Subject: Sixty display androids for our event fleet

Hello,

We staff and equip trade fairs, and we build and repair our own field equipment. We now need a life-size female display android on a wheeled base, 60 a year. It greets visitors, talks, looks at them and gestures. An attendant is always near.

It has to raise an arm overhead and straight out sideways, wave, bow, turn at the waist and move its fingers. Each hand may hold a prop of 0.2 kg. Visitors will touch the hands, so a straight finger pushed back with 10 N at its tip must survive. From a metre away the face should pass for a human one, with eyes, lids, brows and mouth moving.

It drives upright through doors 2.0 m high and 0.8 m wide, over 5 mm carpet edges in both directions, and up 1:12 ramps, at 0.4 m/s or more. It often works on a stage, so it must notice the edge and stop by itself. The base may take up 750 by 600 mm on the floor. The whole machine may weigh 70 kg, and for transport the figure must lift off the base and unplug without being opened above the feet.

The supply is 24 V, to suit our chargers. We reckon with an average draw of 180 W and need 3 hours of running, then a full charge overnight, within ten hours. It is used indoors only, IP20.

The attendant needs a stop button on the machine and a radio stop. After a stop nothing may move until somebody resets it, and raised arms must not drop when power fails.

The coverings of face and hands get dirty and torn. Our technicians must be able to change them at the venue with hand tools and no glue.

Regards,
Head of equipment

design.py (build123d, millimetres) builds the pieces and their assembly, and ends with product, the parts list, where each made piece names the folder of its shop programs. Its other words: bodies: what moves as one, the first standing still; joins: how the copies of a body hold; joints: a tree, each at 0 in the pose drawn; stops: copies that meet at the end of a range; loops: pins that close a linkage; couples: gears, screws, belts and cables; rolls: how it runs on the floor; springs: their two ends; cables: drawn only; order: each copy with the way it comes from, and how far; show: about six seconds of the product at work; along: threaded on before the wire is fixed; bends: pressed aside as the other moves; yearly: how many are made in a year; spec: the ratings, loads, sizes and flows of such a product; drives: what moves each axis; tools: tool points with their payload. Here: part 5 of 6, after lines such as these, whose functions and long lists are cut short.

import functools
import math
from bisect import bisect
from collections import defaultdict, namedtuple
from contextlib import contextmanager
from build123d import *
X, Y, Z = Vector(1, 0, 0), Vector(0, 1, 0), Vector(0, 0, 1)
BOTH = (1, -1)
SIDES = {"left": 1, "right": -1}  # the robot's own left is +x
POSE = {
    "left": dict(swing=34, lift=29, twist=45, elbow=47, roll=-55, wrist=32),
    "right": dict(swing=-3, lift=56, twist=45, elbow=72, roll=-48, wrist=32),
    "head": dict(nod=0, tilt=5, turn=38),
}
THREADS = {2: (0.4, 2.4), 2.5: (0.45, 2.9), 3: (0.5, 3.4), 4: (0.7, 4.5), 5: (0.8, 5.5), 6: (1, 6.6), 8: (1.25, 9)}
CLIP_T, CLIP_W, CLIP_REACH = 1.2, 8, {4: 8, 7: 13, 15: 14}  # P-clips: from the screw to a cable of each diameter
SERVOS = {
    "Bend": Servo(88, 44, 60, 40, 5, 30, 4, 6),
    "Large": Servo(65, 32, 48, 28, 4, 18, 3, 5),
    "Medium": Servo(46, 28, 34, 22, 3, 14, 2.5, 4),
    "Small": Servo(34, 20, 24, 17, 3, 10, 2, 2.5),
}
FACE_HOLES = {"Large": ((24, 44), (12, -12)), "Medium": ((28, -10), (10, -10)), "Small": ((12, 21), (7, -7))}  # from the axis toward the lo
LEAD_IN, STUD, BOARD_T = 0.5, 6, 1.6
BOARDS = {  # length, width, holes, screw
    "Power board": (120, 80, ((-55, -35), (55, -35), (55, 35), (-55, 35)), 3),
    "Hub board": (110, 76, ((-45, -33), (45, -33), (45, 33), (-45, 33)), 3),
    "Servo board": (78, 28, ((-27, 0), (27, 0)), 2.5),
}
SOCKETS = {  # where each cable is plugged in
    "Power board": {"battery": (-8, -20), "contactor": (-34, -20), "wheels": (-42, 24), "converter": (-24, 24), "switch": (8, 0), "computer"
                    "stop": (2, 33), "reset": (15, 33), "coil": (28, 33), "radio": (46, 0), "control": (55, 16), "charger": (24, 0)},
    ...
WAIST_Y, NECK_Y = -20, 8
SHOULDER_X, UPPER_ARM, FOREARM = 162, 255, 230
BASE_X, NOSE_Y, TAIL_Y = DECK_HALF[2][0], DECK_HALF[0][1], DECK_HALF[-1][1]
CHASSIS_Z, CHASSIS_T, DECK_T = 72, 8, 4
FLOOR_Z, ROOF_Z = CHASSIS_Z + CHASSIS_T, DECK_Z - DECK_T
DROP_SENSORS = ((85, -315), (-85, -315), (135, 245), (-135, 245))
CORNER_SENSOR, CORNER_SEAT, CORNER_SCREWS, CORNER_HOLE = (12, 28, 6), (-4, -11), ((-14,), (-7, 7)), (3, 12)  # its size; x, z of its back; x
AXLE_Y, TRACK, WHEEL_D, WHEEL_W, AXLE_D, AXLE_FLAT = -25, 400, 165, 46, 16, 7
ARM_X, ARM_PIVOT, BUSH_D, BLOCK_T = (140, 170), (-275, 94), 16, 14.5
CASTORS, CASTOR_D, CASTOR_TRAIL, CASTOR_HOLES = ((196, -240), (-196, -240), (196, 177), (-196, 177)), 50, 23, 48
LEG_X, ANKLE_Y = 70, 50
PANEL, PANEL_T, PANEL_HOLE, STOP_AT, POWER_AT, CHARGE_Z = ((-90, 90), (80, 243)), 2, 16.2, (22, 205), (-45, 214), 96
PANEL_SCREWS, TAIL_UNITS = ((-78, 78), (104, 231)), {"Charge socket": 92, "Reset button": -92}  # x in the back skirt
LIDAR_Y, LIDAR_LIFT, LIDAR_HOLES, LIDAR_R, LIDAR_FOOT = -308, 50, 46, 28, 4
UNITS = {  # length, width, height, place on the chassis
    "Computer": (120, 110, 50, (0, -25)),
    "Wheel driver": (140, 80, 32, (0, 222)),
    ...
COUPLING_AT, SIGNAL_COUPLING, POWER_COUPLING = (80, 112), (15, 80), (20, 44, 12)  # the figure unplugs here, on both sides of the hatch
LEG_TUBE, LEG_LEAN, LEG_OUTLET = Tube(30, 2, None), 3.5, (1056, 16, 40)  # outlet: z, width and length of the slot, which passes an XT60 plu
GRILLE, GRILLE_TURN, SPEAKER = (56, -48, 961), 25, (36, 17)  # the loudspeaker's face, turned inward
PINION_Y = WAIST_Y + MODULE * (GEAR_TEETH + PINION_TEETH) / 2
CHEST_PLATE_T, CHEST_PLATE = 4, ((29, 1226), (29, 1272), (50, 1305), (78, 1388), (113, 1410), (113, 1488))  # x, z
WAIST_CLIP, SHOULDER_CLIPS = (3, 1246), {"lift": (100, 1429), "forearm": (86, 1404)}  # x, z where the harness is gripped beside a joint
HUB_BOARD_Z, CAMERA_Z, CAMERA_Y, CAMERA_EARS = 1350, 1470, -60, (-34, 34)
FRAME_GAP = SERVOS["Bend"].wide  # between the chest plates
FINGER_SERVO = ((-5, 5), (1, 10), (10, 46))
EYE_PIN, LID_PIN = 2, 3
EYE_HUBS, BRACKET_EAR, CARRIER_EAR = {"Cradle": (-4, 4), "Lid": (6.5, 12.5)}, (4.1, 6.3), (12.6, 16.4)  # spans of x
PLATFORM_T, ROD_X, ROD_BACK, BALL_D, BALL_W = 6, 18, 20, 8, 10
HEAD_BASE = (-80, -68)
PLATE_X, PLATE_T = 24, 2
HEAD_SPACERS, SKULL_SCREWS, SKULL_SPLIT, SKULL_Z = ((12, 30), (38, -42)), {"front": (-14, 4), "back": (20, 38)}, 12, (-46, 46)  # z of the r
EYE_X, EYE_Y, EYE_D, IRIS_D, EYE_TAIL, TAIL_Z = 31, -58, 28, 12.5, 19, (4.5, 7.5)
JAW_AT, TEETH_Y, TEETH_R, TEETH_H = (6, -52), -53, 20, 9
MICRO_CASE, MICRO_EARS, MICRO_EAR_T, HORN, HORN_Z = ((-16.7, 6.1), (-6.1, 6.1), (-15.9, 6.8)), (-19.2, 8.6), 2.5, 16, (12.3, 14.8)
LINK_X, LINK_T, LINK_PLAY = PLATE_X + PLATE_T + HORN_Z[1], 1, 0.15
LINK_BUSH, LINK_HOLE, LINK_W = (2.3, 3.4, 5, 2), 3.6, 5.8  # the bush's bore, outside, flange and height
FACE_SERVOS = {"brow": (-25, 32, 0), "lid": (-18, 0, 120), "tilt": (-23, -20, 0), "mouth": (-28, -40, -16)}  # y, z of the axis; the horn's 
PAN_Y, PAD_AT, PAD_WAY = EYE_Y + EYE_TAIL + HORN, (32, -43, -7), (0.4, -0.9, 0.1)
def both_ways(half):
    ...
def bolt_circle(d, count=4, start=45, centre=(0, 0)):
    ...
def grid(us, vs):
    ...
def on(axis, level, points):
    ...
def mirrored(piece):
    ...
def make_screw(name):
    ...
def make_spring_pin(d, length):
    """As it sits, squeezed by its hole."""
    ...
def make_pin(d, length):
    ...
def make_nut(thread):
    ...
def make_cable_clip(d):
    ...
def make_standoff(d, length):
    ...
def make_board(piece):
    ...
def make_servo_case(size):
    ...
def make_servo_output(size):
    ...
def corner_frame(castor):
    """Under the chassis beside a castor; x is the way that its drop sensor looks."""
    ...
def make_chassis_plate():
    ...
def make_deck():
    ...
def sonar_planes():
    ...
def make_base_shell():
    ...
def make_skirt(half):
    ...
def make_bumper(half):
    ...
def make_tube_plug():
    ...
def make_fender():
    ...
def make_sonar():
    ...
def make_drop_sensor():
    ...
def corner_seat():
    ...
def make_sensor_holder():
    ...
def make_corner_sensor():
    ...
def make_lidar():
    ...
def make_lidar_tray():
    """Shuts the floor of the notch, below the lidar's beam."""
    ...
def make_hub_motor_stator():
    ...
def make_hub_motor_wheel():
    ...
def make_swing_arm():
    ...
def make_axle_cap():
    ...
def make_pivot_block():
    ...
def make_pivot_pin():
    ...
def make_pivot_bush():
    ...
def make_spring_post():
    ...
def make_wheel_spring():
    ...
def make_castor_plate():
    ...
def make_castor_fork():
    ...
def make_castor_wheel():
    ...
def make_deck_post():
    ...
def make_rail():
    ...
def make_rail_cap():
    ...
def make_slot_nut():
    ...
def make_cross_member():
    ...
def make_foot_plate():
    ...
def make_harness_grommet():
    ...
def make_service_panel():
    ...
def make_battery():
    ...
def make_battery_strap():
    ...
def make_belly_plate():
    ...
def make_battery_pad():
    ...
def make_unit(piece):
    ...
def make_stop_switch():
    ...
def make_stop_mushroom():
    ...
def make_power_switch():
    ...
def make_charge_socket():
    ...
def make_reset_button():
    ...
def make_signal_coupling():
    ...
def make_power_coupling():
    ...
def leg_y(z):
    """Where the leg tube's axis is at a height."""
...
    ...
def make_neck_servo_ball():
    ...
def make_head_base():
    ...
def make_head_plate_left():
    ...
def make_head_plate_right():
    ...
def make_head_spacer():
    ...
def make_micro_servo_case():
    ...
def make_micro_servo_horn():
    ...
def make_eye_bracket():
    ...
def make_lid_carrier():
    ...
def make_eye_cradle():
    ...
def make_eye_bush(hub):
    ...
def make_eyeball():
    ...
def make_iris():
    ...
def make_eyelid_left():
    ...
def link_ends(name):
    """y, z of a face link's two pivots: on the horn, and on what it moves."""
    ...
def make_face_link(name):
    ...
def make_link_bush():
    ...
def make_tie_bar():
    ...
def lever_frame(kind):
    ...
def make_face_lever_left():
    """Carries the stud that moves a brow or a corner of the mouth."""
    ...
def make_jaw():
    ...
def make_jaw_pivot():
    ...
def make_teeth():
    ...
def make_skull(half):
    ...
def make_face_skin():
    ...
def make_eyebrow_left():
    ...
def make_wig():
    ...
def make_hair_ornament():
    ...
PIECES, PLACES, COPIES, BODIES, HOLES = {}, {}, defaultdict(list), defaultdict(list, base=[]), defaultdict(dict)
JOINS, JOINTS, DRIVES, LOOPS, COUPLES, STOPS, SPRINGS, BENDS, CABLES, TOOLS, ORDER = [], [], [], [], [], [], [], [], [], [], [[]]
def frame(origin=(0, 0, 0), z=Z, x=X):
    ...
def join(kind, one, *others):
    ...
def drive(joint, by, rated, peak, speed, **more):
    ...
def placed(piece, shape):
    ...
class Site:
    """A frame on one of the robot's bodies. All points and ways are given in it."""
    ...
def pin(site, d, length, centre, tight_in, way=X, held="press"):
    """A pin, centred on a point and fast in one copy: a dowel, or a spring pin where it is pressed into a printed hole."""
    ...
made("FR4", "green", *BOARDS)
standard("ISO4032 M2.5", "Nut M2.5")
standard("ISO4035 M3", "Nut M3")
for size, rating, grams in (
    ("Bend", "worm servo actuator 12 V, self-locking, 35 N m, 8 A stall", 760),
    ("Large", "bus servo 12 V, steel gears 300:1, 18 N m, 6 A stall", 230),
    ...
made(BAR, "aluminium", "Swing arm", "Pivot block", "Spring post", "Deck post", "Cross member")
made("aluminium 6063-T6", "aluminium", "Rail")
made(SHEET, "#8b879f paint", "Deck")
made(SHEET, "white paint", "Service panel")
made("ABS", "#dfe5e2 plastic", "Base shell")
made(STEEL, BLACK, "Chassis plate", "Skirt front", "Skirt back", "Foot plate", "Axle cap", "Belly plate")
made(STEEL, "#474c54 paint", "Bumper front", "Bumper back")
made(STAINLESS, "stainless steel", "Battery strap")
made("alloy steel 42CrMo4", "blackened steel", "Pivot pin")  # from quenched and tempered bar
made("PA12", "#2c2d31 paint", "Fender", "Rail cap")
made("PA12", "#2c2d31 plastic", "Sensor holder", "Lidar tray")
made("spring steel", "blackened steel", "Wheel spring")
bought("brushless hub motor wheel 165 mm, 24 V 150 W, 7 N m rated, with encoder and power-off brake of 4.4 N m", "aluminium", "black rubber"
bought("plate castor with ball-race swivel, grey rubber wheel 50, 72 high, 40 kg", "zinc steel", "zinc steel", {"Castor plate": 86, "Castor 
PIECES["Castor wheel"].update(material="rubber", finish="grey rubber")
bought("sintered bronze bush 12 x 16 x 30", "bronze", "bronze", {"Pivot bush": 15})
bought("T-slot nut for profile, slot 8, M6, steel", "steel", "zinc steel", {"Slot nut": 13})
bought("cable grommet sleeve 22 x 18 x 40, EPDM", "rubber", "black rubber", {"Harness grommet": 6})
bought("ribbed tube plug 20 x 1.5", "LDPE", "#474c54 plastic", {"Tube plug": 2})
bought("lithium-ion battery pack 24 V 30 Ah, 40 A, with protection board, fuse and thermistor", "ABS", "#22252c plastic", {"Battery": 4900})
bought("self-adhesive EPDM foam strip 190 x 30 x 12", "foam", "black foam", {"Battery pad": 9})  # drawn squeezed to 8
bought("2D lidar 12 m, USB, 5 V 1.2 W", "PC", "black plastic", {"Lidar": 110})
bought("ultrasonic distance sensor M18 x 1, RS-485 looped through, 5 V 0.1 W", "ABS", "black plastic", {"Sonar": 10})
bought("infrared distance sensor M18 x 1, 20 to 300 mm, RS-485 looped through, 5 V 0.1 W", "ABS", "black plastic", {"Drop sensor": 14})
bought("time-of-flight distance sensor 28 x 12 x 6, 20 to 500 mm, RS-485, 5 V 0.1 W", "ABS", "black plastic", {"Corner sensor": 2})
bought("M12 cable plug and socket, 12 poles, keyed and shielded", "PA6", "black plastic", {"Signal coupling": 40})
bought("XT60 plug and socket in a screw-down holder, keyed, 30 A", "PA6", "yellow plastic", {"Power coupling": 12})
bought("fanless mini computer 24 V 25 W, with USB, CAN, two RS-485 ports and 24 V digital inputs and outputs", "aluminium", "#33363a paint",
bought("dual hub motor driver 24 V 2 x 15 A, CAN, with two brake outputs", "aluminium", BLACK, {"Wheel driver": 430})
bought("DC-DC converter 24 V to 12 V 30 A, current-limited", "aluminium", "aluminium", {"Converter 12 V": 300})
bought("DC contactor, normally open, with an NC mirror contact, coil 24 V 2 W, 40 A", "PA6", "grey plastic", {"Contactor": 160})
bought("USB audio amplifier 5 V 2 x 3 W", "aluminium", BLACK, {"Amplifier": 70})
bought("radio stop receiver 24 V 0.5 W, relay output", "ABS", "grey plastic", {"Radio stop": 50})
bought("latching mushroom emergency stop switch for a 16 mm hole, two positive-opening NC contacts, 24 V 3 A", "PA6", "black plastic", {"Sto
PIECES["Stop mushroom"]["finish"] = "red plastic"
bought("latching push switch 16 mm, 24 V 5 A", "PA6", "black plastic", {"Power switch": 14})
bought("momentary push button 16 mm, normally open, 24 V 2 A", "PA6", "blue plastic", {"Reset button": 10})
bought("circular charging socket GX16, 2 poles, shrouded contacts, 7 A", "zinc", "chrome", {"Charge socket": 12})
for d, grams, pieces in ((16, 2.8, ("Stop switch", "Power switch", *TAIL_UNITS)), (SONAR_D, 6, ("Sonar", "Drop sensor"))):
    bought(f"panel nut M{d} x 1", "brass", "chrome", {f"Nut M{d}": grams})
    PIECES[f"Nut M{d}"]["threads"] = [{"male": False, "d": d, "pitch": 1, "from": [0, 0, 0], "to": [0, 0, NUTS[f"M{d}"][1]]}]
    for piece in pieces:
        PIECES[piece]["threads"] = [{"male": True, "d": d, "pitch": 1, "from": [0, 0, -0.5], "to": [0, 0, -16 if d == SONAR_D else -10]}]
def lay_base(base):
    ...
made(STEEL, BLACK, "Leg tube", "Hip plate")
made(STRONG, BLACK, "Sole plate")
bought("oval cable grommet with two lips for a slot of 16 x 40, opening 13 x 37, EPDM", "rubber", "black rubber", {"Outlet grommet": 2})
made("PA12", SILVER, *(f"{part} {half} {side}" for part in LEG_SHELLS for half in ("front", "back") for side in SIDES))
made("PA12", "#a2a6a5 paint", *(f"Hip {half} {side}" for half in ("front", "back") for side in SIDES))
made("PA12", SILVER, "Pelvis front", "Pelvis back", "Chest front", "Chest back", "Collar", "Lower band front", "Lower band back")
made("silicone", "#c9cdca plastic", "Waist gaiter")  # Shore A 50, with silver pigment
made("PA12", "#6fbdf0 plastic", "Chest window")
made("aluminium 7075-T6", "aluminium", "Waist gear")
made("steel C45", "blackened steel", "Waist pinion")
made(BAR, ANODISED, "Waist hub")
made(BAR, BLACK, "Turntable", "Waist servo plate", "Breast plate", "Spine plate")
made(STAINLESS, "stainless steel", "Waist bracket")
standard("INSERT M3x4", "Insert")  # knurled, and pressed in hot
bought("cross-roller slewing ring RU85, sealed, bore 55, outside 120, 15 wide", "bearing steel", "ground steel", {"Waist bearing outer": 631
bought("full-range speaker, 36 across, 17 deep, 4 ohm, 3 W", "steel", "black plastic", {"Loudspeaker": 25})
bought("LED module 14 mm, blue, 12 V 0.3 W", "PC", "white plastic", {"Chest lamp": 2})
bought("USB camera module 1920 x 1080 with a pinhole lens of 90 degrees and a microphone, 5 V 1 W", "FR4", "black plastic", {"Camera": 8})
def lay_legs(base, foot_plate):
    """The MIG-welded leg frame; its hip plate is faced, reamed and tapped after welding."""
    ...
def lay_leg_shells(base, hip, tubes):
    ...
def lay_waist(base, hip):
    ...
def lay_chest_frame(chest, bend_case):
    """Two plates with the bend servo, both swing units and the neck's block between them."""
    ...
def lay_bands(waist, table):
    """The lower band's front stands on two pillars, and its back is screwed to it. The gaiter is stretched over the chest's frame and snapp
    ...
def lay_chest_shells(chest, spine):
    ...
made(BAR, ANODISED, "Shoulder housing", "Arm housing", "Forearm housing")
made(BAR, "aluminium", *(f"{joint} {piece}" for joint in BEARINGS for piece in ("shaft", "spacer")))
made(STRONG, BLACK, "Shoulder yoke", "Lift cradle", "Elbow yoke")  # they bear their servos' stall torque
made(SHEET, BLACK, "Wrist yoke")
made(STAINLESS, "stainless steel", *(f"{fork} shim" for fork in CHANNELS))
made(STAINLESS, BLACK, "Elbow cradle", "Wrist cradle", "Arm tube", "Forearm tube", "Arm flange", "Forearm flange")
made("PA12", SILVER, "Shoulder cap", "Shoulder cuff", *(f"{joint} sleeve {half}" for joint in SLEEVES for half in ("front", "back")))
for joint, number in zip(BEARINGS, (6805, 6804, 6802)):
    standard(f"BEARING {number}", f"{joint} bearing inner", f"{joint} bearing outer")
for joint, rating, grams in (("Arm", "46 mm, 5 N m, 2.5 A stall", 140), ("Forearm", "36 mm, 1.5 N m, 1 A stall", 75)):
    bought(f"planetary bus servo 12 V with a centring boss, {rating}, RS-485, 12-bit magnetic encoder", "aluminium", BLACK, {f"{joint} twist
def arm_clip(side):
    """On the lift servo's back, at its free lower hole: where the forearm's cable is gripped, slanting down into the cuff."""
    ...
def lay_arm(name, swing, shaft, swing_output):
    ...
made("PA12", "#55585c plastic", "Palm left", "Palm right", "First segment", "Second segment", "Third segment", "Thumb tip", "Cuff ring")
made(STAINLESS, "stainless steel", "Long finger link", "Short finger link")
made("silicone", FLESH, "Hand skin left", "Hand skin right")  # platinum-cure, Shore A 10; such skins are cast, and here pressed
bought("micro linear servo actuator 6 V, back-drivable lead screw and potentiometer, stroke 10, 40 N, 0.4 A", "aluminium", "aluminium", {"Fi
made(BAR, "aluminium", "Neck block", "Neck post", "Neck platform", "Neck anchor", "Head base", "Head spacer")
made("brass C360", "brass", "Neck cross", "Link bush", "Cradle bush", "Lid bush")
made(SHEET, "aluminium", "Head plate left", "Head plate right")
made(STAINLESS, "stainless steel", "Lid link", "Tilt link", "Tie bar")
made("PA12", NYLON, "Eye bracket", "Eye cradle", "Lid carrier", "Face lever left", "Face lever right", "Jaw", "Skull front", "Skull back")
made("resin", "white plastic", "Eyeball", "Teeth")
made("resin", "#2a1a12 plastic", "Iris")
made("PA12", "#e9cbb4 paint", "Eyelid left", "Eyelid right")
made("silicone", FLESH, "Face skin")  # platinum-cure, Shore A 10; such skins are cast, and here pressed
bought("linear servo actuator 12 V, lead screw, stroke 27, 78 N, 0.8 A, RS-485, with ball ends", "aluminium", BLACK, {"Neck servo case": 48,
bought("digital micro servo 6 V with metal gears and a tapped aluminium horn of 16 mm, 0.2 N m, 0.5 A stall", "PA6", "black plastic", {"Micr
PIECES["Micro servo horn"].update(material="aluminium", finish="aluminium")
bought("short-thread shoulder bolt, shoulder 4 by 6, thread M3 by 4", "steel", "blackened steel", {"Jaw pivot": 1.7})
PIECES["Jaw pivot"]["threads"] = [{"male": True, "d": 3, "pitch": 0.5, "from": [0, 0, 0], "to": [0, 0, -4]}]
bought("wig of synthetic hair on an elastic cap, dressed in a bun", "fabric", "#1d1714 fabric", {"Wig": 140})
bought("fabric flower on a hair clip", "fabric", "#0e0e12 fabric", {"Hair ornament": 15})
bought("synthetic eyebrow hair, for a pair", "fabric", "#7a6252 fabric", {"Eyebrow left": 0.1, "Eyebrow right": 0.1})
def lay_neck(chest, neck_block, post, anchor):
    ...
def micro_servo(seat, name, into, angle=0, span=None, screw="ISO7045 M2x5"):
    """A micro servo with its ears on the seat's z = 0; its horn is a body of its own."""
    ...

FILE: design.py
def lay_head(head, turn_output):
    outside = PLATE_X + PLATE_T

    def same(site):
        return Site(site.body, head.place)

    def side_servo(kind, side, name, span=None):
        (y, z, angle), s = FACE_SERVOS[kind], SIDES[side]
        horn, servo = micro_servo(head * frame((s * outside, y, z), X * s, -Y), name, plates[side], -s * angle, span)
        return same(horn), servo

    def pivot(site, at, way, into):
        """A link turns on a flanged bush, which its screw clamps."""
        site.put("Link bush", way, 5, Location(Plane(at, z_dir=way)))
        screw = "ISO7045 M2x4" if "horn" in into else "TAPPING 2.2x6.5"
        site.screws(screw, [Vector(at) + way * LINK_BUSH[-1]], way, {None: LINK_BUSH[-1]}, into)

    def linked(kind, side, moved, copy):
        s, (near, far) = SIDES[side], link_ends(kind)
        horn, servo = side_servo(kind.lower(), side, f"{moved.body} horn")
        link = same(horn.joint(f"{moved.body} link", (s * LINK_X, *near), X))
        link.put(f"{kind} link", X * s, 10, frame((s * (LINK_X + LINK_PLAY + LINK_T / 2) - LINK_T / 2, 0, 0), X, Y))
        pivot(horn, (s * LINK_X, *near), X * s, servo[1])
        pivot(moved, (s * LINK_X, *far), X * s, copy)
        moved.loop(link, (s * LINK_X, *far))
        drive(moved, servo, 0.07, 0.2, 400 if kind == "Lid" else 300)

    # Frame and jaw
    base = head.put("Head base", Z, 20)
    head.dowel_holes(SERVOS["Medium"].boss, [Z * HEAD_BASE[0]], Z, HEAD_BASE[1] - HEAD_BASE[0], base)
    head.screws("ISO4762 M2.5x16", on("z", HEAD_BASE[1], bolt_circle(SERVOS["Medium"].circle)), Z, {base: HEAD_BASE[1] - HEAD_BASE[0]}, turn_output)
    plates = {side: head.put(f"Head plate {side}", X * s, 20, frame((s * (PLATE_X + 1) - 1, 0, 0), X, Y)) for side, s in SIDES.items()}
    small, jaw = SERVOS["Small"], same(head.joint("jaw", (PLATE_X, *JAW_AT), X, (0, 20)))
    servo = head.servo("Small", frame((PLATE_X - small.high / 2, *JAW_AT), X, -Y), jaw, -X)
    head.path(-X * 6, Y * 70)
    spacers = [head.put("Head spacer", Y, 60, frame((-PLATE_X, *p), X, Y)) for p in HEAD_SPACERS]
    for side, s in SIDES.items():
        spots = [*HEAD_SPACERS, *grid(both_ways(10), (sum(HEAD_BASE) / 2,))]
        head.screws("ISO7380 M3x8", on("x", s * outside, spots), X * s, {plates[side]: PLATE_T}, [*spacers, base, base])
    spots = [(JAW_AT[0] + along, JAW_AT[1] + across) for along, across in grid(*FACE_HOLES["Small"])]
    head.screws("ISO7045 M2x5", on("x", outside, spots), X, {plates["left"]: PLATE_T}, servo[0])
    bone = jaw.put("Jaw", -Y, 90)
    jaw.screws("ISO4762 M2x8", on("x", outside + 5.8, bolt_circle(small.circle, centre=JAW_AT)), X, {bone: 4.8}, servo[1])
    head.put("Jaw pivot", -X, 15, frame((-outside, *JAW_AT), -X, Y))
    head.drill(plates["right"], (-outside, *JAW_AT), X, 3, 5, "thread")
    head.put("Nut M3", at=frame((-PLATE_X, *JAW_AT), X, Y))
    head.path(X * 5, Y * 70)
    join("glue", bone, jaw.put("Teeth", -Y, 30, Pos(0, TEETH_Y + 1, -71)))
    studded = [bone]
    drive(jaw, servo, 0.7, 1.5, 150)

    # Eyes
    cradle = same(head.joint("eye tilt", (0, EYE_Y, 0), X, (-20, 20)))
    eyes = [same(cradle.joint(name, (s * EYE_X, EYE_Y, 0), Z, span)) for name, s, span in (("eye pan", 1, (-30, 30)), ("right eye", -1, None))]
    lids = {side: same(head.joint(f"{side} lid", (s * 8, EYE_Y, 0), X, (0, 50))) for side, s in SIDES.items()}
    tail_y, balls = EYE_Y + EYE_TAIL, []
    with head.group("eyes", -Y, 90):
        carrier = cradle.put("Eye cradle")
        join("glue", carrier, cradle.put("Cradle bush", X, 10, frame((EYE_HUBS["Cradle"][0], EYE_Y, 0), X, Y)))
        bracket = head.put("Eye bracket", -Y, 20)
        join("glue", bracket, head.put("Teeth", -Z, 20, Pos(0, TEETH_Y, -51) * Rot(0, 180, 0)))
        pin(head, LID_PIN, 12, (0, EYE_Y, 0), bracket, held="glue")
        head.path(X * 14, Z * 30)
        for s, eye in zip(BOTH, eyes):
            balls.append(eye.put("Eyeball", -Y, 40, Pos(s * EYE_X, EYE_Y, 0)))
            join("glue", balls[-1], eye.put("Iris", -Y, 10, Pos(s * EYE_X, EYE_Y, 0)))
            pin(eye, EYE_PIN, 16, (s * EYE_X, EYE_Y, 0), balls[-1], -Z)
        with head.group("lids", Z - Y * 0.4, 40):
            hinge, shutters = head.put("Lid carrier"), {}
            for side, s in SIDES.items():
                with head.group(f"{side} eyelid", Z, 25):
                    shutters[side] = lids[side].put(f"Eyelid {side}", at=Pos(0, EYE_Y, 0))
                    join("glue", shutters[side], lids[side].put("Lid bush", X * -s, 10, frame((s * EYE_HUBS["Lid"][0], EYE_Y, 0), X * s, Y)))
                pin(head, LID_PIN, 10, (s * (CARRIER_EAR[1] - 5), EYE_Y, 0), hinge, X * s, "glue")
        head.screws("TAPPING 2.2x9.5", on("y", EYE_Y - 6, grid(both_ways(9), (-18,))), -Y, {hinge: 3}, bracket)
        horn, servo = micro_servo(cradle * frame((0, PAN_Y, TAIL_Z[1] - HORN_Z[1]), Z, -Y), "eye pan horn", carrier, screw="TAPPING 2.2x9.5")
        tie = same(eyes[0].joint("tie bar", (EYE_X, tail_y, TAIL_Z[1]), Z))
        tie.put("Tie bar", Z, 20, Pos(0, tail_y, TAIL_Z[1] + LINK_PLAY))
        for site, x, into in ((eyes[0], EYE_X, balls[0]), (eyes[1], -EYE_X, balls[1]), (same(horn), 0, servo[1])):
            pivot(site, (x, tail_y, TAIL_Z[1]), Z, into)
    tie.loop(eyes[1], (-EYE_X, tail_y, TAIL_Z[1]), Z)
    tie.loop(horn, (0, tail_y, TAIL_Z[1]), Z, type="slot", along=head.way(Y))
    drive(eyes[0], servo, 0.07, 0.2, 300)
    for side, s in SIDES.items():
        head.screws("TAPPING 2.2x9.5", on("x", s * outside, grid((-47.5,), (-39.5, -47))), X * s, {plates[side]: PLATE_T}, bracket)
        linked("Lid", side, lids[side], shutters[side])
    linked("Tilt", "left", cradle, carrier)

    # Brows and corners of the mouth
    for (side, s), kind in grid(SIDES.items(), ("brow", "mouth")):
        horn, servo = side_servo(kind, side, f"{side} {kind}", (-8, 8))
        lever = horn * lever_frame(kind)
        arm = lever.put(f"Face lever {side}", X * s, 20)
        lever.screws("ISO7045 M2x5", on("x", s * (LINK_X + 3), grid((0, -HORN), (0,))), X * s, {arm: 3}, servo[1])
        studded.append(arm)
        drive(horn, servo, 0.06, 0.18, 300)
    seat = head * frame((-outside, 30, 0), -X, Z)
    seat.board("Servo board", 6, plates["right"])
    for p in on("z", -PLATE_T, BOARDS["Servo board"][2]):
        seat.put("Nut M2.5", -Z, 6, frame(p, -Z))

    # Skull, skin and hair
    for half, way in (("front", -Y), ("back", Y)):
        skull = head.put(f"Skull {half}", way, 110)
        for side, s in SIDES.items():
            head.screws("ISO4762 M2x6", on("x", s * (outside + 4), grid(SKULL_SCREWS[half], SKULL_Z[1:])), X * s, {skull: 4}, plates[side], sink=35)
    skin = head.put("Face skin")
    head.path(-Y * 12, Z * 300)  # pulled over the skull like a mask, with its neck let down into the collar
    join("snap", skin, skull)  # its buttons
    join("sew", skin, *(head.put(f"Eyebrow {side}", -Y, 10, also=side == "right") for side in SIDES))  # the hairs are needled into the silicone one by one, and drawn as a patch
    wig = head.put("Wig", Y + Z, 150)  # its elastic cap reaches under the back of the head
    join("clamp", wig, head.put("Hair ornament", Z, 40))
    BENDS.extend([skin, other] for other in studded + COPIES["Collar"])  # the studs move the face, and the collar keeps the neck upright as the head nods


# ---------------------------------------------------------------- Harness


def cable(d, *stretches):
    """One sleeve with all its cores, out and back. The small servos' leads are flat three-core ribbons, drawn round at their thickness."""
    CABLES.append({"d": d, "finish": "black rubber", "through": [point for stretch in stretches for point in stretch]})


def board_on(site, board):
    return Site(site.body, PLACES[next(c for c in COPIES[board] if c in BODIES[site.body])])


def plug(site, board, socket, rise=26):
    """From a socket of the board that sits on this body, straight out of it."""
    return board_on(site, board).via(*((*SOCKETS[board][socket], BOARD_T + z) for z in (2, rise)))

def lying_plug(site, socket, way):
    """From a socket at the edge of this body's servo board."""
    return board_on(site, "Servo board").via(*(Vector(*SOCKETS["Servo board"][socket], BOARD_T + 1.8) + way * out for out in (2, 7)))


def end_socket(site, piece, side, y, z, rise=36):
    """From a socket in the end of a unit on the chassis, straight out by the length of its plug."""
    long, _, _, (x, middle) = UNITS[piece]
    return site.via(*((x + side * (long / 2 - 3 + out), middle + y, FLOOR_Z + z) for out in (1, rise)))


def coupling_end(site, side, end, rise=12):
    """From one end of the power coupling on the left, or of the signal coupling on the right."""
    long, z = (POWER_COUPLING[1], POWER_COUPLING[2] / 2) if side > 0 else (SIGNAL_COUPLING[1], SIGNAL_COUPLING[0] / 2 + CLIP_T)
    return site.via(*((side * COUPLING_AT[0], COUPLING_AT[1] + end * (long / 2 + out), FLOOR_Z + z + out / 8) for out in (0, rise)))


def wire_base(base):
    def board(socket):
        return plug(base, "Power board", socket)

    def computer(side, y, z=28):
        return end_socket(base, "Computer", side, y, z)

    for socket, d, *way in (
        ("battery", 7, (14, 84, 146), (90, 96, 156), (124, 50, 156), (110, 14, 152), (88, -10, 144), (88, -50, 140), (88, -84, 140)),  # its bow lets the pack down by 100
        ("contactor", 7, (-58, 90, 140), (-120, 86, 140), (-168, 73, 122), (-179, 76, 105), (-180, 94, 101)),
        ("coil", 4, (10, 148, 134), (-90, 138, 140), (-168, 154, 112), (-180, 130, 101)),
        ("wheels", 6, (-42, 147, 130), (-42, 160, 108), (-42, 184, 96)),
        ("switch", 3, (-4, 122, 134), (-20, 170, 132), (-42, 206, 138), (*POWER_AT, 154)),
        ("stop", 4, (6, 158, 126), (21, 198, 136), (*STOP_AT, 152)),
        ("reset", 3, (4, 170, 120), (-70, 200, 122), (-90, 222, 102), *((TAIL_UNITS["Reset button"], TAIL_Y - y, CHARGE_Z) for y in (34, 22))),
        ("charger", 4, (45, 128, 128), (84, 190, 122), (91, 224, 102), *((TAIL_UNITS["Charge socket"], TAIL_Y - y, CHARGE_Z) for y in (28, 14))),
        ("radio", 3, (66, 96, 128), (110, 40, 132), (134, -10, 134), (140, -80, 134), (176, -118, 122), (204, -132, 96), (208, -150, 90)),
    ):
        cable(d, board(socket), base.via(*way))
    cable(6, board("converter"), base.via((0, 130, 146), (70, 116, 140), (100, 106, 108)), end_socket(base, "Converter 12 V", -1, -10, 15, 24)[::-1])
    cable(7, end_socket(base, "Converter 12 V", -1, 16, 15, 20), base.via((106, 136, 100), (98, 160, 104), (88, 172, 96)), coupling_end(base, 1, 1, 18)[::-1])
    cable(4, board("computer"), base.via((54, 76, 124), (96, 40, 112), (103, 16, 108)), computer(1, 28)[::-1])
    cable(4, board("control"), base.via((68, 112, 122), (104, 60, 120), (101, 4, 120), (101, -7, 113)), computer(1, 14)[::-1])
    cable(3, computer(1, 28, 17), base.via((100, 18, 97), (70, 40, 88), (20, 62, 84), (12, 85, 83), (10, 125, 83), (10, 152, 84), (8, 170, 92), (8, 184, 95)))  # CAN to the wheel driver
    for name, s in SIDES.items():
        way = [(25, 184, 95), (32, 166, 94), (58, 158, 98), (68, 136, 104), (70, 96, 104), (100, 58, 90), (96, 10, 86), (96, -24, 86), (112, -40, 88), (127, -31, 86)]
        cable(5, base.via(*((s * x, y, z) for x, y, z in way)), Site(f"{name} suspension").via((s * (ARM_X[0] - 3), AXLE_Y, WHEEL_D / 2)))

    # The figure's bus, its camera and its loudspeakers
    for k, y in enumerate((30, 20)):
        cable(3, computer(-1, y), base.via((-99 - 3 * k, 16 - 10 * k, 108), (-106 - 4 * k, 60, 100), (-104 - 3 * k, 132, 94), (-98, 164, 92 + 4 * k), (-88, 173, 91 + 3 * k)), coupling_end(base, -1, 1)[::-1])
    cable(4, base.via((-214, -150, 90), (-210, -132, 96), (-180, -117, 126), (-142, -78, 138), (-134, 0, 138), (-118, 70, 112), (-102, 134, 102), (-96, 166, 101), (-86, 175, 97)),
          coupling_end(base, -1, 1)[::-1])
    cable(3, computer(-1, -14), base.via((-112, -52, 116), (-140, -96, 126), (-184, -113, 108), (-198, -120, 92), (-200, -150, 90)))  # USB to the amplifier
    cable(3, computer(-1, -30), base.via((-102, -62, 122), (-80, -78, 158), (-60, -100, 168), (-10, -200, 168), (0, -235, 168), (0, -260, 168), (0, -271, 156), (0, LIDAR_Y + 28, 143)))

    # One bus runs through all sonars and drop sensors: from the tail along the right side, round the nose and back
    backs = [base.via(*(seat.origin - seat.z_dir * depth for depth in (18, 32))) for seat in sonar_planes()]
    tops = [base.via(*((*p, CHASSIS_Z + z) for z in (32, 46))) for p in DROP_SENSORS]
    for k, s in enumerate(BOTH):
        (nose, corner, flank, tail), (ahead, astern) = backs[k::2], tops[k::2]
        past_wheel = base.via(*((s * x, y, 160) for x, y in ((150, -230), (136, -100), (134, -15), (133, 70), (170, 140))))
        for start, way, end in ((ahead, [], nose), (nose, [], corner), (corner, past_wheel, flank), (flank, [], astern), (astern, [], tail)):
            cable(2.5, start, way, end[::-1])
        for castor, sonar in zip(CASTORS[k::2], (corner, flank)):  # a stub to each corner's drop sensor
            holder = base * corner_frame(castor)
            outlet = (holder * corner_seat()).via((-CORNER_SENSOR[0] / 2, 0, CORNER_SENSOR[2] / 2))
            cable(2.5, outlet, holder.via(*((CORNER_HOLE[0], 0, z) for z in (-3, CHASSIS_T + 2, 40))), sonar[::-1])
    cable(2.5, tops[0], base.via((50, -308, 122), (0, LIDAR_Y, 116), (-50, -308, 122)), tops[1][::-1])
    cable(2.5, computer(-1, 8), base.via((-101, -10, 120), (-98, 60, 150), (-98, 160, 156), (-94, 220, 154)), backs[-1][::-1])


def up_leg(s, x, y):
    """Through deck, foot and leg tube, and out of its outlet; x, y: the cable's place in the bundle."""
    out, x = LEG_OUTLET[0], s * LEG_X + x
    return [(x, ANKLE_Y + y, 168), *((x, leg_y(z) + y, z) for z in (215, 300, 650, 960, out - 30)), (x, leg_y(out) - 5 + y / 2, out - 8 + y), (x, leg_y(out) - 17, out - 1 + y)]


def hub(chest, socket):
    """Out of an upright plug on the hub board; the chest's back leaves the cable 18 more for its bend."""
    return plug(chest, "Hub board", socket, 18)


def wire_body(base, waist, chest):
    def up_waist(x, y=0):
        """Through the waist's bore, and in a slack bow behind the bend servo."""
        bore = [(x, WAIST_Y + y, z) for z in (1078, 1110, 1142)]
        return base.via(bore[0]) + waist.via(*bore[1:], (x, -2, 1162), (x, 28, 1172)) + chest.via((x, 35, 1205), *((x, 30.7, WAIST_CLIP[1] + z) for z in both_ways(6)), (x, 35, 1272))

    signal = coupling_end(base, -1, -1, 10) + base.via((-75, 51, 108))
    inlet = chest.via(*((0, 40, HUB_BOARD_Z - BOARDS["Hub board"][1] / 2 + z) for z in (-18, 6)))  # this plug lies flat on the board
    cable(7, coupling_end(base, 1, -1), base.via((75, 58, 102), (71, 50, 132), *up_leg(1, 0, 0), (54, -39, 1056), (18, -30, 1056)), up_waist(3, -3), inlet)
    cable(3, signal, base.via(*up_leg(-1, 2, 2), (-56, -33, 1059), (-16, -24, 1060)), up_waist(-4), chest.via((-13, 51, 1296), (-22, 60, 1320), (-29, 62, 1348), (-30, 63, 1372)), hub(chest, "data")[::-1])
    cable(3, signal, base.via(*up_leg(-1, 2, -2), (-56, -37, 1055), (-14, -31, 1057), (-5, -30, 1078)), waist.via((-5, -30, 1145), (-12, -42, 1190)),
          chest.via((-10, -32, 1245), (-10, -36, 1290), (-18, -50, 1325), (-16, -48, 1400), (-2, -44, 1456), (0, CAMERA_Y, CAMERA_Z)))
    for s, y in ((1, -2), (-1, 2)):  # to the loudspeakers
        back = speaker_plane().origin - speaker_plane().z_dir * SPEAKER[1]
        cable(3, signal, base.via(*up_leg(-1, -2, y), (y - 68, -38, 1052 + y), (-40, -46, 1036), (s * 24, -38, 1010), (s * 38, -34, 1004), (s * 54, -34, 1004), (s * 76, -32, 1000),
                                  (s * 100, -30, 991), (s * 99, -28, 976), (s * 84, -23, 963), (s * 69, -25, 961), (s * back.X, back.Y, back.Z)))
    cable(4, hub(chest, "bend"), chest.via((12, 65, 1357), (13, 56, 1312), (12, 36, 1278), (12, 31, 1240), (10, 29, 1222), (4, 21, 1216)))
    cable(4, hub(chest, "turn"), chest.via((-11, 65, 1357), (0, 56, 1312), (11, 41, 1270), (12, 36, 1235), (11, 36, 1205)), waist.via((10, 28, 1172), (10, -2, 1162), (10, -15, 1142), (10, -15, 1110)),
          base.via((10, -15, 1074), (20, -12, 1054), (30, 14, 1042), (27, 31, 1039), (15, PINION_Y - 9.5, 1039)))
    cable(3, plug(chest, "Hub board", "lamp", 12), chest.via((18, 53, 1308), (14, 44, 1299), (8, 28, 1296), (6, -28, 1298), (4, -60, 1318), (0, -80, 1346), (0, -92, 1349)))


def wire_arm(name, chest, lift, twist, elbow, roll, wrist, fingers):
    s, middle = SIDES[name], CLIP_T + 2

    def via(site, *points):
        return site.via(*((s * x, y, z) for x, y, z in points))

    def gripped(branch):
        """Through a clip on the front of the chest's frame."""
        x, z = SHOULDER_CLIPS[branch]
        return via(chest, *((x + along, -FRAME_GAP / 2 - CHEST_PLATE_T - middle, z) for along in (-8, -3, 3, 8)))

    cable(4, hub(chest, f"{name} swing"), via(chest, (52, 65, 1384), (62, 52, 1420), (73, 36, 1443), (73, 15, 1445.5)))
    # The lift's lead leaves the chest outside the yoke's sweep, and its loop goes round the yoke when the arm is overhead
    drooping = {"left": ((138, -28, 1400), (137, -12, 1388), (128, 2, 1396), (124, -1, 1414)), "right": ((136, -33, 1407), (142, -27, 1388), (151, 1, 1384), (156, 10, 1405))}
    cable(4, hub(chest, f"{name} lift"), via(chest, (39, 66, 1384), (48, 52, 1416), (46, 26, 1430), (46, -20, 1430), (60, -33, 1430), (79, -31, 1429)), gripped("lift"),
          via(chest, (120, -28, 1425), *drooping[name]), via(lift, (-28, 1, -14), (-15, 0, -9.5)))
    cable(4, via(lift, (15, 0, -9.5), (27, 2, -16), (28, 8, -40), (21, 20, -59), (8, 28, -65), (2, 21, -66)))
    # The forearm's loop leaves the chest low at the front, toward the middle of the swing. It has 187 from clip to clip, of which swing and lift take 160 at most.
    # Bows inside the sleeves give the slack for twist and roll
    hanging = {"left": ((139, -14, 1380), (137, 9, 1374), (135, 29, 1388)), "right": ((142, -18, 1372),)}
    cable(4, hub(chest, f"{name} forearm"), via(chest, (24, 66, 1382), (22, 58, 1400), (21, 26, 1404), (22, -22, 1404), (38, -36, 1404), (62, -32, 1404)), gripped("forearm"),
          via(chest, (110, -29, 1406), (123, -28, 1404), (134, -27, 1392), *hanging[name]), via(lift, (-48, 39, -44), (-34, 33, -38)),
          (lift * arm_clip(s)).via(*((0, -s * along, middle) for along in (-7, -3, 3, 8))), via(lift, (-5, 27, -72), (-4, 27, -95), (-4, 27, -111)),
          via(twist, (-24, 11, -118), (-25, -8, -123), (-18, -19, -134), (-24, -10, -148), (-26, 0, -160), (-25, -1, -188), (-19, -16, -212), (-4, -24, -241), (0, -13, 7.5 - UPPER_ARM)))
    bow = {"left": 52, "right": 44}[name]  # the same lead behind both elbows, long enough for a full bend
    cable(4, via(twist, (0, 13, 7.5 - UPPER_ARM), (0, 28, -UPPER_ARM)), via(elbow, (0, bow, 4), (0, bow - 4, -12), (0, 30, -25), (0, 23, -38), (0, 16, -42.5)))
    cable(3.5, via(elbow, (-3, 16, -42.5), (-7, 22, -48)), via(roll, (-25, 4, -56), (-20, -16, -72)), roll.via((0, -25, -80), (19, -16, -85)) if s > 0 else [],
          roll.via((23.5, -7, -93), (23.5, -7, -106), (22, -12, -120)), lying_plug(roll, "bus", -Y)[::-1])
    cable(2.5, lying_plug(roll, "wrist", -X), roll.via((7, -14, -192), (3, -13.5, -204), (0, -14, -218), (0, -13, -225), (0, -9, 3.5 - FOREARM)))
    for k, root in enumerate(sorted(fingers.values(), key=lambda site: site.point().dot(wrist.way(X)))):
        y, x = 2 + 1.3 * k, 1.5 * k - 3
        approach = via(wrist, (14, 9, -27), (24, 2, -26)) + root.via((0, 7, 48.5)) if root is fingers["thumb"] else root.via((0, 6.5, 56))
        cable(1.2, plug(roll, "Servo board", k, 6), roll.via((-17, -13, -170 + 7 * k), (-20.5, y - 2, -179), (-20.5, y, -191), (x - 8, 12, -198), (x - 4, 13.5, -206), (x, 14.2, -220)),
              wrist.via((x, 13.5, -2), (2 * x, 11.3, -17), (2.5 * x, 11.3, -24)), approach, root.via((0, 7, FINGER_SERVO[2][1])))


def wire_head(chest, neck, head):
    cable(4, hub(chest, "head"), chest.via((0, 67, 1384), (0, 58, 1450), (0, 38, 1498), (-4, 21, 1525), (-18, 16, 1545)), neck.via((-21, 3, 0), (-24, 6, 28), (-13, 7.5, 37)))
    for name, s in SIDES.items():
        cable(2.5, hub(chest, f"{name} neck"), chest.via((s * 14, 64, 1394), (s * 16, 60, 1450)), Site(f"{name} neck servo").via((s * ROD_X, 55, 1468), (s * ROD_X, 46.5, 1472)))
    cable(3.5, neck.via((13, 7.5, 37), (24, 12, 41), (20, 30, 52)), head.via((12, 32, -74), (-4, 24, -62), (-6, 17, -46), (4, 11, -34), (11, 9.5, -43)))
    cable(3.5, head.via((13, 9.5, -43), (12, 14, -30), (-4, 40, 10), (-16, 52, 36), (-34, 50, 38), (-44, 30, 29), (-43, 12, 20)), lying_plug(head, "bus", -Y)[::-1])
    servos = sorted(((s * 13, y - MICRO_CASE[0][0], z) for kind, (y, z, _) in FACE_SERVOS.items() for s in BOTH if s > 0 or kind != "tilt"), key=lambda p: p[2])
    ends = [head.via((x, y + 8, z + 4), (x, y, z + 3)) for x, y, z in servos]
    ends.insert(3, Site("eye tilt", head.place).via((0, PAN_Y + 28, -19), (0, PAN_Y - MICRO_CASE[0][0], -19)))
    for k, end in enumerate(ends):
        z = SOCKETS["Servo board"][k][0]
        cable(1.5, plug(head, "Servo board", k, 7), head.via((-38, 50, z), (-25, 55, z), (-12, 44, 1.3 * z)), end)


def lay_robot():
    base = Site("base")
    foot_plate, wheels = lay_base(base)
    hip, tubes = lay_legs(base, foot_plate)
    waist, chest, bend_case, table = lay_waist(base, hip)
    swings, spine, neck_mounts = lay_chest_frame(chest, bend_case)
    lay_bands(waist, table)
    neck, head, turn_output = lay_neck(chest, *neck_mounts)
    lay_leg_shells(base, hip, tubes)
    lay_chest_shells(chest, spine)
    arms = {name: lay_arm(name, swing, shaft, output) for name, (swing, _, shaft, output) in swings.items()}
    lay_head(head, turn_output)
    wire_base(base)
    wire_body(base, waist, chest)
    for name, arm in arms.items():
        wire_arm(name, chest, **arm)
    wire_head(chest, neck, head)
    for piece, holes in HOLES.items():  # the tapped holes of bought units
        tapped = [{"male": False, "d": h.d, "pitch": THREADS[h.d][0], "from": h.at, "to": h.at + h.along * h.depth} for h in holes.values() if h.kind == "thread"]
        if tapped and "bought" in PIECES[piece]:
            PIECES[piece]["threads"] = PIECES[piece].get("threads", []) + tapped
    return wheels


def stance(seconds, others, **limbs):
    names = {"nod": "neck nod", "tilt": "neck tilt"}
    held = {drive["joint"]: 0 for drive in DRIVES if "wheel" not in drive["joint"]}
    moved = {names.get(joint, f"{limb} {joint}"): angle - drawn for limb, angles in limbs.items() for (joint, drawn), angle in zip(POSE[limb].items(), angles)}
    return {"move": {**held, **moved, **others}, "seconds": seconds}


WHEELS = lay_robot()


if __name__ == "__main__":
    assembly = Compound(children=[
        *placed("Chassis plate", make_chassis_plate()),  # Chassis plate
        *placed("Swing arm", make_swing_arm()),  # Swing arm
        *placed("Pivot bush", make_pivot_bush()),  # Pivot bush
        *placed("Pivot block", make_pivot_block()),  # Pivot block
        *placed("Pivot pin", make_pivot_pin()),  # Pivot pin
        *placed("Screw ISO4762 M6x35", make_screw("ISO4762 M6x35")),  # Screw ISO4762 M6x35
        *placed("Hub motor stator", make_hub_motor_stator()),  # Hub motor stator
        *placed("Hub motor wheel", make_hub_motor_wheel()),  # Hub motor wheel
        *placed("Axle cap", make_axle_cap()),  # Axle cap
        *placed("Screw ISO7380 M6x20", make_screw("ISO7380 M6x20")),  # Screw ISO7380 M6x20
        *placed("Wheel spring", make_wheel_spring()),  # Wheel spring
        *placed("Spring post", make_spring_post()),  # Spring post
        *placed("Screw ISO7380 M5x20", make_screw("ISO7380 M5x20")),  # Screw ISO7380 M5x20
        *placed("Castor plate", make_castor_plate()),  # Castor plate
        *placed("Castor fork", make_castor_fork()),  # Castor fork
        *placed("Castor wheel", make_castor_wheel()),  # Castor wheel
        *placed("Screw ISO7380 M6x10", make_screw("ISO7380 M6x10")),  # Screw ISO7380 M6x10
        *placed("Sensor holder", make_sensor_holder()),  # Sensor holder
        *placed("Corner sensor", make_corner_sensor()),  # Corner sensor
        *placed("Screw TAPPING 2.2x6.5", make_screw("TAPPING 2.2x6.5")),  # Screw TAPPING 2.2x6.5
        *placed("Screw ISO7380 M3x10", make_screw("ISO7380 M3x10")),  # Screw ISO7380 M3x10
        *placed("Battery strap", make_battery_strap()),  # Battery strap
        *placed("Screw ISO7380 M4x10", make_screw("ISO7380 M4x10")),  # Screw ISO7380 M4x10
        *placed("Computer", make_unit("Computer")),  # Computer
        *placed("Wheel driver", make_unit("Wheel driver")),  # Wheel driver
        *placed("Converter 12 V", make_unit("Converter 12 V")),  # Converter 12 V
        *placed("Contactor", make_unit("Contactor")),  # Contactor
        *placed("Amplifier", make_unit("Amplifier")),  # Amplifier
        *placed("Radio stop", make_unit("Radio stop")),  # Radio stop
        *placed("Battery", make_battery()),  # Battery
        *placed("Belly plate", make_belly_plate()),  # Belly plate
        *placed("Battery pad", make_battery_pad()),  # Battery pad
        *placed("Screw ISO7380 M5x10", make_screw("ISO7380 M5x10")),  # Screw ISO7380 M5x10
        *placed("Power coupling", make_power_coupling()),  # Power coupling
        *placed("Screw ISO7380 M3x8", make_screw("ISO7380 M3x8")),  # Screw ISO7380 M3x8
        *placed("Signal coupling", make_signal_coupling()),  # Signal coupling
        *placed("Cable clip 15", make_cable_clip(15)),  # Cable clip 15
        *placed("Screw ISO7380 M3x6", make_screw("ISO7380 M3x6")),  # Screw ISO7380 M3x6
        *placed("Drop sensor", make_drop_sensor()),  # Drop sensor
        *placed("Nut M18", make_nut("M18")),  # Nut M18
        *placed("Standoff M3x8", make_standoff(3, 8)),  # Standoff M3x8
        *placed("Power board", make_board("Power board")),  # Power board
        *placed("Standoff M3x50", make_standoff(3, 50)),  # Standoff M3x50
        *placed("Lidar", make_lidar()),  # Lidar
        *placed("Lidar tray", make_lidar_tray()),  # Lidar tray
        *placed("Screw ISO7380 M3x16", make_screw("ISO7380 M3x16")),  # Screw ISO7380 M3x16
        *placed("Deck post", make_deck_post()),  # Deck post
        *placed("Screw ISO4762 M6x25", make_screw("ISO4762 M6x25")),  # Screw ISO4762 M6x25
        *placed("Skirt front", make_skirt("front")),  # Skirt front
        *placed("Bumper front", make_bumper("front")),  # Bumper front
        *placed("Tube plug", make_tube_plug()),  # Tube plug
        *placed("Skirt back", make_skirt("back")),  # Skirt back
        *placed("Bumper back", make_bumper("back")),  # Bumper back
        *placed("Charge socket", make_charge_socket()),  # Charge socket
        *placed("Nut M16", make_nut("M16")),  # Nut M16
        *placed("Reset button", make_reset_button()),  # Reset button
        *placed("Fender", make_fender()),  # Fender
        *placed("Screw ISO4762 M4x12", make_screw("ISO4762 M4x12")),  # Screw ISO4762 M4x12
        *placed("Deck", make_deck()),  # Deck
        *placed("Base shell", make_base_shell()),  # Base shell
        *placed("Sonar", make_sonar()),  # Sonar
        *placed("Service panel", make_service_panel()),  # Service panel
        *placed("Screw ISO7380 M4x6", make_screw("ISO7380 M4x6")),  # Screw ISO7380 M4x6
        *placed("Stop switch", make_stop_switch()),  # Stop switch
        *placed("Stop mushroom", make_stop_mushroom()),  # Stop mushroom
        *placed("Power switch", make_power_switch()),  # Power switch
        *placed("Rail", make_rail()),  # Rail
        *placed("Slot nut", make_slot_nut()),  # Slot nut
        *placed("Rail cap", make_rail_cap()),  # Rail cap
        *placed("Cross member", make_cross_member()),  # Cross member
        *placed("Foot plate", make_foot_plate()),  # Foot plate
        *placed("Screw ISO7380 M6x18", make_screw("ISO7380 M6x18")),  # Screw ISO7380 M6x18
        *placed("Screw ISO7380 M5x16", make_screw("ISO7380 M5x16")),  # Screw ISO7380 M5x16
        *placed("Harness grommet", make_harness_grommet()),  # Harness grommet
        *placed("Hip plate", make_hip_plate()),  # Hip plate
        *placed("Leg tube", make_leg_tube()),  # Leg tube
        *placed("Sole plate", make_sole_plate()),  # Sole plate
        *placed("Outlet grommet", make_outlet_grommet()),  # Outlet grommet
        *placed("Screw ISO4762 M8x20", make_screw("ISO4762 M8x20")),  # Screw ISO4762 M8x20
        *placed("Pin 4x12", make_pin(4, 12)),  # Pin 4x12
        *placed("Waist bearing outer", make_waist_bearing_outer()),  # Waist bearing outer
        *placed("Waist bearing inner", make_waist_bearing_inner()),  # Waist bearing inner
        *placed("Screw ISO4762 M5x16", make_screw("ISO4762 M5x16")),  # Screw ISO4762 M5x16
        *placed("Waist gear", make_waist_gear()),  # Waist gear
        *placed("Pin 6x20", make_pin(6, 20)),  # Pin 6x20
        *placed("Screw ISO7380 M5x25", make_screw("ISO7380 M5x25")),  # Screw ISO7380 M5x25
        *placed("Pin 4x30", make_pin(4, 30)),  # Pin 4x30
        *placed("Standoff M4x20", make_standoff(4, 20)),  # Standoff M4x20
        *placed("Waist servo plate", make_waist_servo_plate()),  # Waist servo plate
        *placed("Pin 3x6", make_pin(3, 6)),  # Pin 3x6
        *placed("Large servo case", make_servo_case("Large")),  # Large servo case
        *placed("Large servo output", make_servo_output("Large")),  # Large servo output
        *placed("Waist pinion", make_waist_pinion()),  # Waist pinion
        *placed("Pin 3x18", make_pin(3, 18)),  # Pin 3x18
        *placed("Screw ISO7380 M3x20", make_screw("ISO7380 M3x20")),  # Screw ISO7380 M3x20
        *placed("Waist hub", make_waist_hub()),  # Waist hub
        *placed("Turntable", make_turntable()),  # Turntable
        *placed("Waist bracket", make_channel("Waist bracket")),  # Waist bracket
        *placed("Bend servo case", make_servo_case("Bend")),  # Bend servo case
        *placed("Bend servo output", make_servo_output("Bend")),  # Bend servo output
        *placed("Waist bracket shim", make_shim("Waist bracket")),  # Waist bracket shim
        *placed("Screw ISO7380 M4x12", make_screw("ISO7380 M4x12")),  # Screw ISO7380 M4x12
        *placed("Spine plate", make_spine_plate()),  # Spine plate
        *placed("Neck anchor", make_neck_anchor()),  # Neck anchor
        *placed("Shoulder housing", make_shoulder_housing()),  # Shoulder housing
        *placed("Shoulder bearing outer", make_bearing_outer("Shoulder")),  # Shoulder bearing outer
        *placed("Shoulder bearing inner", make_bearing_inner("Shoulder")),  # Shoulder bearing inner
        *placed("Shoulder spacer", make_bearing_spacer("Shoulder")),  # Shoulder spacer
        *placed("Shoulder shaft", make_twist_shaft("Shoulder")),  # Shoulder shaft
        *placed("Pin 3x24", make_pin(3, 24)),  # Pin 3x24
        *placed("Screw ISO4762 M3x20", make_screw("ISO4762 M3x20")),  # Screw ISO4762 M3x20
        *placed("Neck block", make_neck_block()),  # Neck block
        *placed("Neck post", make_neck_post()),  # Neck post
        *placed("Screw ISO4762 M4x30", make_screw("ISO4762 M4x30")),  # Screw ISO4762 M4x30
        *placed("Breast plate", make_breast_plate()),  # Breast plate
        *placed("Hub board", make_board("Hub board")),  # Hub board
        *placed("Cable clip 7", make_cable_clip(7)),  # Cable clip 7
        *placed("Cable clip 4", make_cable_clip(4)),  # Cable clip 4
        *placed("Lower band front", make_lower_band("front")),  # Lower band front
        *placed("Screw ISO4762 M4x8", make_screw("ISO4762 M4x8")),  # Screw ISO4762 M4x8
        *placed("Lower band back", make_lower_band("back")),  # Lower band back
        *placed("Screw TAPPING 2.2x9.5", make_screw("TAPPING 2.2x9.5")),  # Screw TAPPING 2.2x9.5
        *placed("Waist gaiter", make_waist_gaiter()),  # Waist gaiter
        *placed("Neck platform", make_neck_platform()),  # Neck platform
        *placed("Medium servo case", make_servo_case("Medium")),  # Medium servo case
        *placed("Medium servo output", make_servo_output("Medium")),  # Medium servo output
        *placed("Screw ISO4762 M2.5x10", make_screw("ISO4762 M2.5x10")),  # Screw ISO4762 M2.5x10
        *placed("Neck cross", make_neck_cross()),  # Neck cross
        *placed("Pin 3x8", make_pin(3, 8)),  # Pin 3x8
        *placed("Pin 4x22", make_pin(4, 22)),  # Pin 4x22
        *placed("Neck servo case", make_neck_servo_case()),  # Neck servo case
        *placed("Neck servo rod", make_neck_servo_rod()),  # Neck servo rod

        *placed("Neck servo ball", make_neck_servo_ball()),  # Neck servo ball
        *placed("Screw ISO4762 M3x16", make_screw("ISO4762 M3x16")),  # Screw ISO4762 M3x16
        *placed("Pelvis front", make_pelvis("front")),  # Pelvis front
        *placed("Pelvis back", make_pelvis("back")),  # Pelvis back
        *placed("Screw TAPPING 2.9x13", make_screw("TAPPING 2.9x13")),  # Screw TAPPING 2.9x13
        *placed("Foot front left", make_leg_shell("Foot", "front")),  # Foot front left
        *placed("Foot back left", make_leg_shell("Foot", "back")),  # Foot back left
        *placed("Shin front left", make_leg_shell("Shin", "front")),  # Shin front left
        *placed("Shin back left", make_leg_shell("Shin", "back")),  # Shin back left
        *placed("Thigh front left", make_leg_shell("Thigh", "front")),  # Thigh front left
        *placed("Thigh back left", make_leg_shell("Thigh", "back")),  # Thigh back left
        *placed("Knee front left", make_leg_shell("Knee", "front")),  # Knee front left
        *placed("Knee back left", make_leg_shell("Knee", "back")),  # Knee back left
        *placed("Hip front left", make_leg_shell("Hip", "front")),  # Hip front left
        *placed("Loudspeaker", make_loudspeaker()),  # Loudspeaker
        *placed("Hip back left", make_leg_shell("Hip", "back")),  # Hip back left
        *placed("Foot front right", mirrored(make_leg_shell("Foot", "front"))),  # Foot front right
        *placed("Foot back right", mirrored(make_leg_shell("Foot", "back"))),  # Foot back right
        *placed("Shin front right", mirrored(make_leg_shell("Shin", "front"))),  # Shin front right
        *placed("Shin back right", mirrored(make_leg_shell("Shin", "back"))),  # Shin back right
        *placed("Thigh front right", mirrored(make_leg_shell("Thigh", "front"))),  # Thigh front right
        *placed("Thigh back right", mirrored(make_leg_shell("Thigh", "back"))),  # Thigh back right
        *placed("Knee front right", mirrored(make_leg_shell("Knee", "front"))),  # Knee front right
        *placed("Knee back right", mirrored(make_leg_shell("Knee", "back"))),  # Knee back right
        *placed("Hip front right", mirrored(make_leg_shell("Hip", "front"))),  # Hip front right
        *placed("Hip back right", mirrored(make_leg_shell("Hip", "back"))),  # Hip back right
        *placed("Chest front", make_chest("front")),  # Chest front
        *placed("Chest window", make_chest_window()),  # Chest window
        *placed("Chest lamp", make_chest_lamp()),  # Chest lamp
        *placed("Camera", make_camera()),  # Camera
        *placed("Insert", make_insert()),  # Insert
        *placed("Chest back", make_chest("back")),  # Chest back
        *placed("Screw ISO4762 M3x8", make_screw("ISO4762 M3x8")),  # Screw ISO4762 M3x8
        *placed("Collar", make_collar()),  # Collar
        *placed("Shoulder yoke", make_channel("Shoulder yoke")),  # Shoulder yoke
        *placed("Screw ISO7380 M3x25", make_screw("ISO7380 M3x25")),  # Screw ISO7380 M3x25
        *placed("Arm twist servo case", make_twist_servo_case("Arm")),  # Arm twist servo case
        *placed("Arm twist servo output", make_twist_servo_output("Arm")),  # Arm twist servo output
        *placed("Lift cradle", make_channel("Lift cradle")),  # Lift cradle
        *placed("Lift cradle shim", make_shim("Lift cradle")),  # Lift cradle shim
        *placed("Arm housing", make_twist_housing("Arm")),  # Arm housing
        *placed("Arm bearing outer", make_bearing_outer("Arm")),  # Arm bearing outer
        *placed("Arm bearing inner", make_bearing_inner("Arm")),  # Arm bearing inner
        *placed("Arm spacer", make_bearing_spacer("Arm")),  # Arm spacer
        *placed("Arm shaft", make_twist_shaft("Arm")),  # Arm shaft
        *placed("Pin 2.5x22", make_pin(2.5, 22)),  # Pin 2.5x22
        *placed("Screw ISO4762 M2.5x25", make_screw("ISO4762 M2.5x25")),  # Screw ISO4762 M2.5x25
        *placed("Shoulder cuff", make_shoulder_cuff()),  # Shoulder cuff
        *placed("Screw ISO7380 M2.5x6", make_screw("ISO7380 M2.5x6")),  # Screw ISO7380 M2.5x6
        *placed("Shoulder yoke shim", make_shim("Shoulder yoke")),  # Shoulder yoke shim
        *placed("Shoulder cap", make_shoulder_cap()),  # Shoulder cap
        *placed("Arm flange", make_link_flange("Arm")),  # Arm flange
        *placed("Arm tube", make_link_tube("Arm")),  # Arm tube
        *placed("Elbow cradle", make_channel("Elbow cradle")),  # Elbow cradle
        *placed("Elbow cradle shim", make_shim("Elbow cradle")),  # Elbow cradle shim
        *placed("Forearm twist servo case", make_twist_servo_case("Forearm")),  # Forearm twist servo case
        *placed("Forearm twist servo output", make_twist_servo_output("Forearm")),  # Forearm twist servo output
        *placed("Elbow yoke", make_channel("Elbow yoke")),  # Elbow yoke
        *placed("Forearm housing", make_twist_housing("Forearm")),  # Forearm housing
        *placed("Forearm bearing outer", make_bearing_outer("Forearm")),  # Forearm bearing outer
        *placed("Forearm bearing inner", make_bearing_inner("Forearm")),  # Forearm bearing inner
        *placed("Forearm spacer", make_bearing_spacer("Forearm")),  # Forearm spacer
        *placed("Forearm shaft", make_twist_shaft("Forearm")),  # Forearm shaft
        *placed("Pin 2x18", make_pin(2, 18)),  # Pin 2x18
        *placed("Screw ISO4762 M2x20", make_screw("ISO4762 M2x20")),  # Screw ISO4762 M2x20
        *placed("Elbow yoke shim", make_shim("Elbow yoke")),  # Elbow yoke shim
        *placed("Screw ISO7380 M2.5x8", make_screw("ISO7380 M2.5x8")),  # Screw ISO7380 M2.5x8
        *placed("Arm sleeve front", make_sleeve("Arm", "front")),  # Arm sleeve front
        *placed("Arm sleeve back", make_sleeve("Arm", "back")),  # Arm sleeve back
        *placed("Forearm flange", make_link_flange("Forearm")),  # Forearm flange
        *placed("Forearm tube", make_link_tube("Forearm")),  # Forearm tube
        *placed("Wrist cradle", make_channel("Wrist cradle")),  # Wrist cradle
        *placed("Cuff ring", make_cuff_ring()),  # Cuff ring
        *placed("Small servo case", make_servo_case("Small")),  # Small servo case
        *placed("Small servo output", make_servo_output("Small")),  # Small servo output
        *placed("Wrist cradle shim", make_shim("Wrist cradle")),  # Wrist cradle shim
        *placed("Screw ISO7045 M2x5", make_screw("ISO7045 M2x5")),  # Screw ISO7045 M2x5
        *placed("Palm left", make_palm_left()),  # Palm left
        *placed("Finger servo case", make_finger_servo_case()),  # Finger servo case
        *placed("Finger servo rod", make_finger_servo_rod()),  # Finger servo rod
        *placed("Long finger link", make_finger_link(0)),  # Long finger link
        *placed("Spring pin 1.5x6", make_spring_pin(1.5, 6)),  # Spring pin 1.5x6
        *placed("First segment", make_first_segment()),  # First segment
        *placed("Spring pin 2x12", make_spring_pin(2, 12)),  # Spring pin 2x12
        *placed("Pin 1.5x12", make_pin(1.5, 12)),  # Pin 1.5x12
        *placed("Thumb tip", make_second_segment(thumb=True)),  # Thumb tip
        *placed("Spring pin 2x10", make_spring_pin(2, 10)),  # Spring pin 2x10
        *placed("Second segment", make_second_segment()),  # Second segment
        *placed("Short finger link", make_finger_link(1)),  # Short finger link
        *placed("Spring pin 1.5x10", make_spring_pin(1.5, 10)),  # Spring pin 1.5x10
        *placed("Third segment", make_third_segment()),  # Third segment
        *placed("Wrist yoke", make_channel("Wrist yoke")),  # Wrist yoke
        *placed("Wrist yoke shim", make_shim("Wrist yoke")),  # Wrist yoke shim
        *placed("Hand skin left", make_hand_skin_left()),  # Hand skin left
        *placed("Forearm sleeve front", make_sleeve("Forearm", "front")),  # Forearm sleeve front
        *placed("Servo board", make_board("Servo board")),  # Servo board
        *placed("Forearm sleeve back", make_sleeve("Forearm", "back")),  # Forearm sleeve back
        *placed("Palm right", mirrored(make_palm_left())),  # Palm right
        *placed("Hand skin right", mirrored(make_hand_skin_left())),  # Hand skin right
        *placed("Head base", make_head_base()),  # Head base
        *placed("Screw ISO4762 M2.5x16", make_screw("ISO4762 M2.5x16")),  # Screw ISO4762 M2.5x16
        *placed("Head plate left", make_head_plate_left()),  # Head plate left
        *placed("Head plate right", make_head_plate_right()),  # Head plate right
        *placed("Head spacer", make_head_spacer()),  # Head spacer
        *placed("Jaw", make_jaw()),  # Jaw
        *placed("Screw ISO4762 M2x8", make_screw("ISO4762 M2x8")),  # Screw ISO4762 M2x8
        *placed("Jaw pivot", make_jaw_pivot()),  # Jaw pivot
        *placed("Nut M3", make_nut("M3")),  # Nut M3
        *placed("Teeth", make_teeth()),  # Teeth
        *placed("Eye cradle", make_eye_cradle()),  # Eye cradle
        *placed("Cradle bush", make_eye_bush("Cradle")),  # Cradle bush
        *placed("Eye bracket", make_eye_bracket()),  # Eye bracket
        *placed("Pin 3x12", make_pin(3, 12)),  # Pin 3x12
        *placed("Eyeball", make_eyeball()),  # Eyeball
        *placed("Iris", make_iris()),  # Iris
        *placed("Spring pin 2x16", make_spring_pin(2, 16)),  # Spring pin 2x16
        *placed("Lid carrier", make_lid_carrier()),  # Lid carrier
        *placed("Eyelid left", make_eyelid_left()),  # Eyelid left
        *placed("Lid bush", make_eye_bush("Lid")),  # Lid bush
        *placed("Pin 3x10", make_pin(3, 10)),  # Pin 3x10
        *placed("Eyelid right", mirrored(make_eyelid_left())),  # Eyelid right
        *placed("Micro servo case", make_micro_servo_case()),  # Micro servo case
        *placed("Micro servo horn", make_micro_servo_horn()),  # Micro servo horn
        *placed("Tie bar", make_tie_bar()),  # Tie bar
        *placed("Link bush", make_link_bush()),  # Link bush
        *placed("Screw ISO7045 M2x4", make_screw("ISO7045 M2x4")),  # Screw ISO7045 M2x4
        *placed("Lid link", make_face_link("Lid")),  # Lid link
        *placed("Tilt link", make_face_link("Tilt")),  # Tilt link
        *placed("Face lever left", make_face_lever_left()),  # Face lever left
        *placed("Face lever right", mirrored(make_face_lever_left())),  # Face lever right
        *placed("Standoff M2.5x6", make_standoff(2.5, 6)),  # Standoff M2.5x6
        *placed("Nut M2.5", make_nut("M2.5")),  # Nut M2.5
        *placed("Skull front", make_skull("front")),  # Skull front
        *placed("Screw ISO4762 M2x6", make_screw("ISO4762 M2x6")),  # Screw ISO4762 M2x6
        *placed("Skull back", make_skull("back")),  # Skull back
        *placed("Face skin", make_face_skin()),  # Face skin
        *placed("Eyebrow left", make_eyebrow_left()),  # Eyebrow left
        *placed("Eyebrow right", mirrored(make_eyebrow_left())),  # Eyebrow right
        *placed("Wig", make_wig()),  # Wig
        *placed("Hair ornament", make_hair_ornament()),  # Hair ornament
    ])

product = {
    "name": "Display android on a wheeled base",
    "yearly": 60,
    "pieces": PIECES,
    "bodies": BODIES,
    "joins": JOINS,
    "joints": JOINTS,
    "loops": LOOPS,
    "couples": COUPLES,
    "stops": STOPS,
    "springs": SPRINGS,
    "bends": BENDS,
    "drives": DRIVES,
    "tools": TOOLS,
    "rolls": {"along": [0, -1, 0], "wheels": WHEELS},
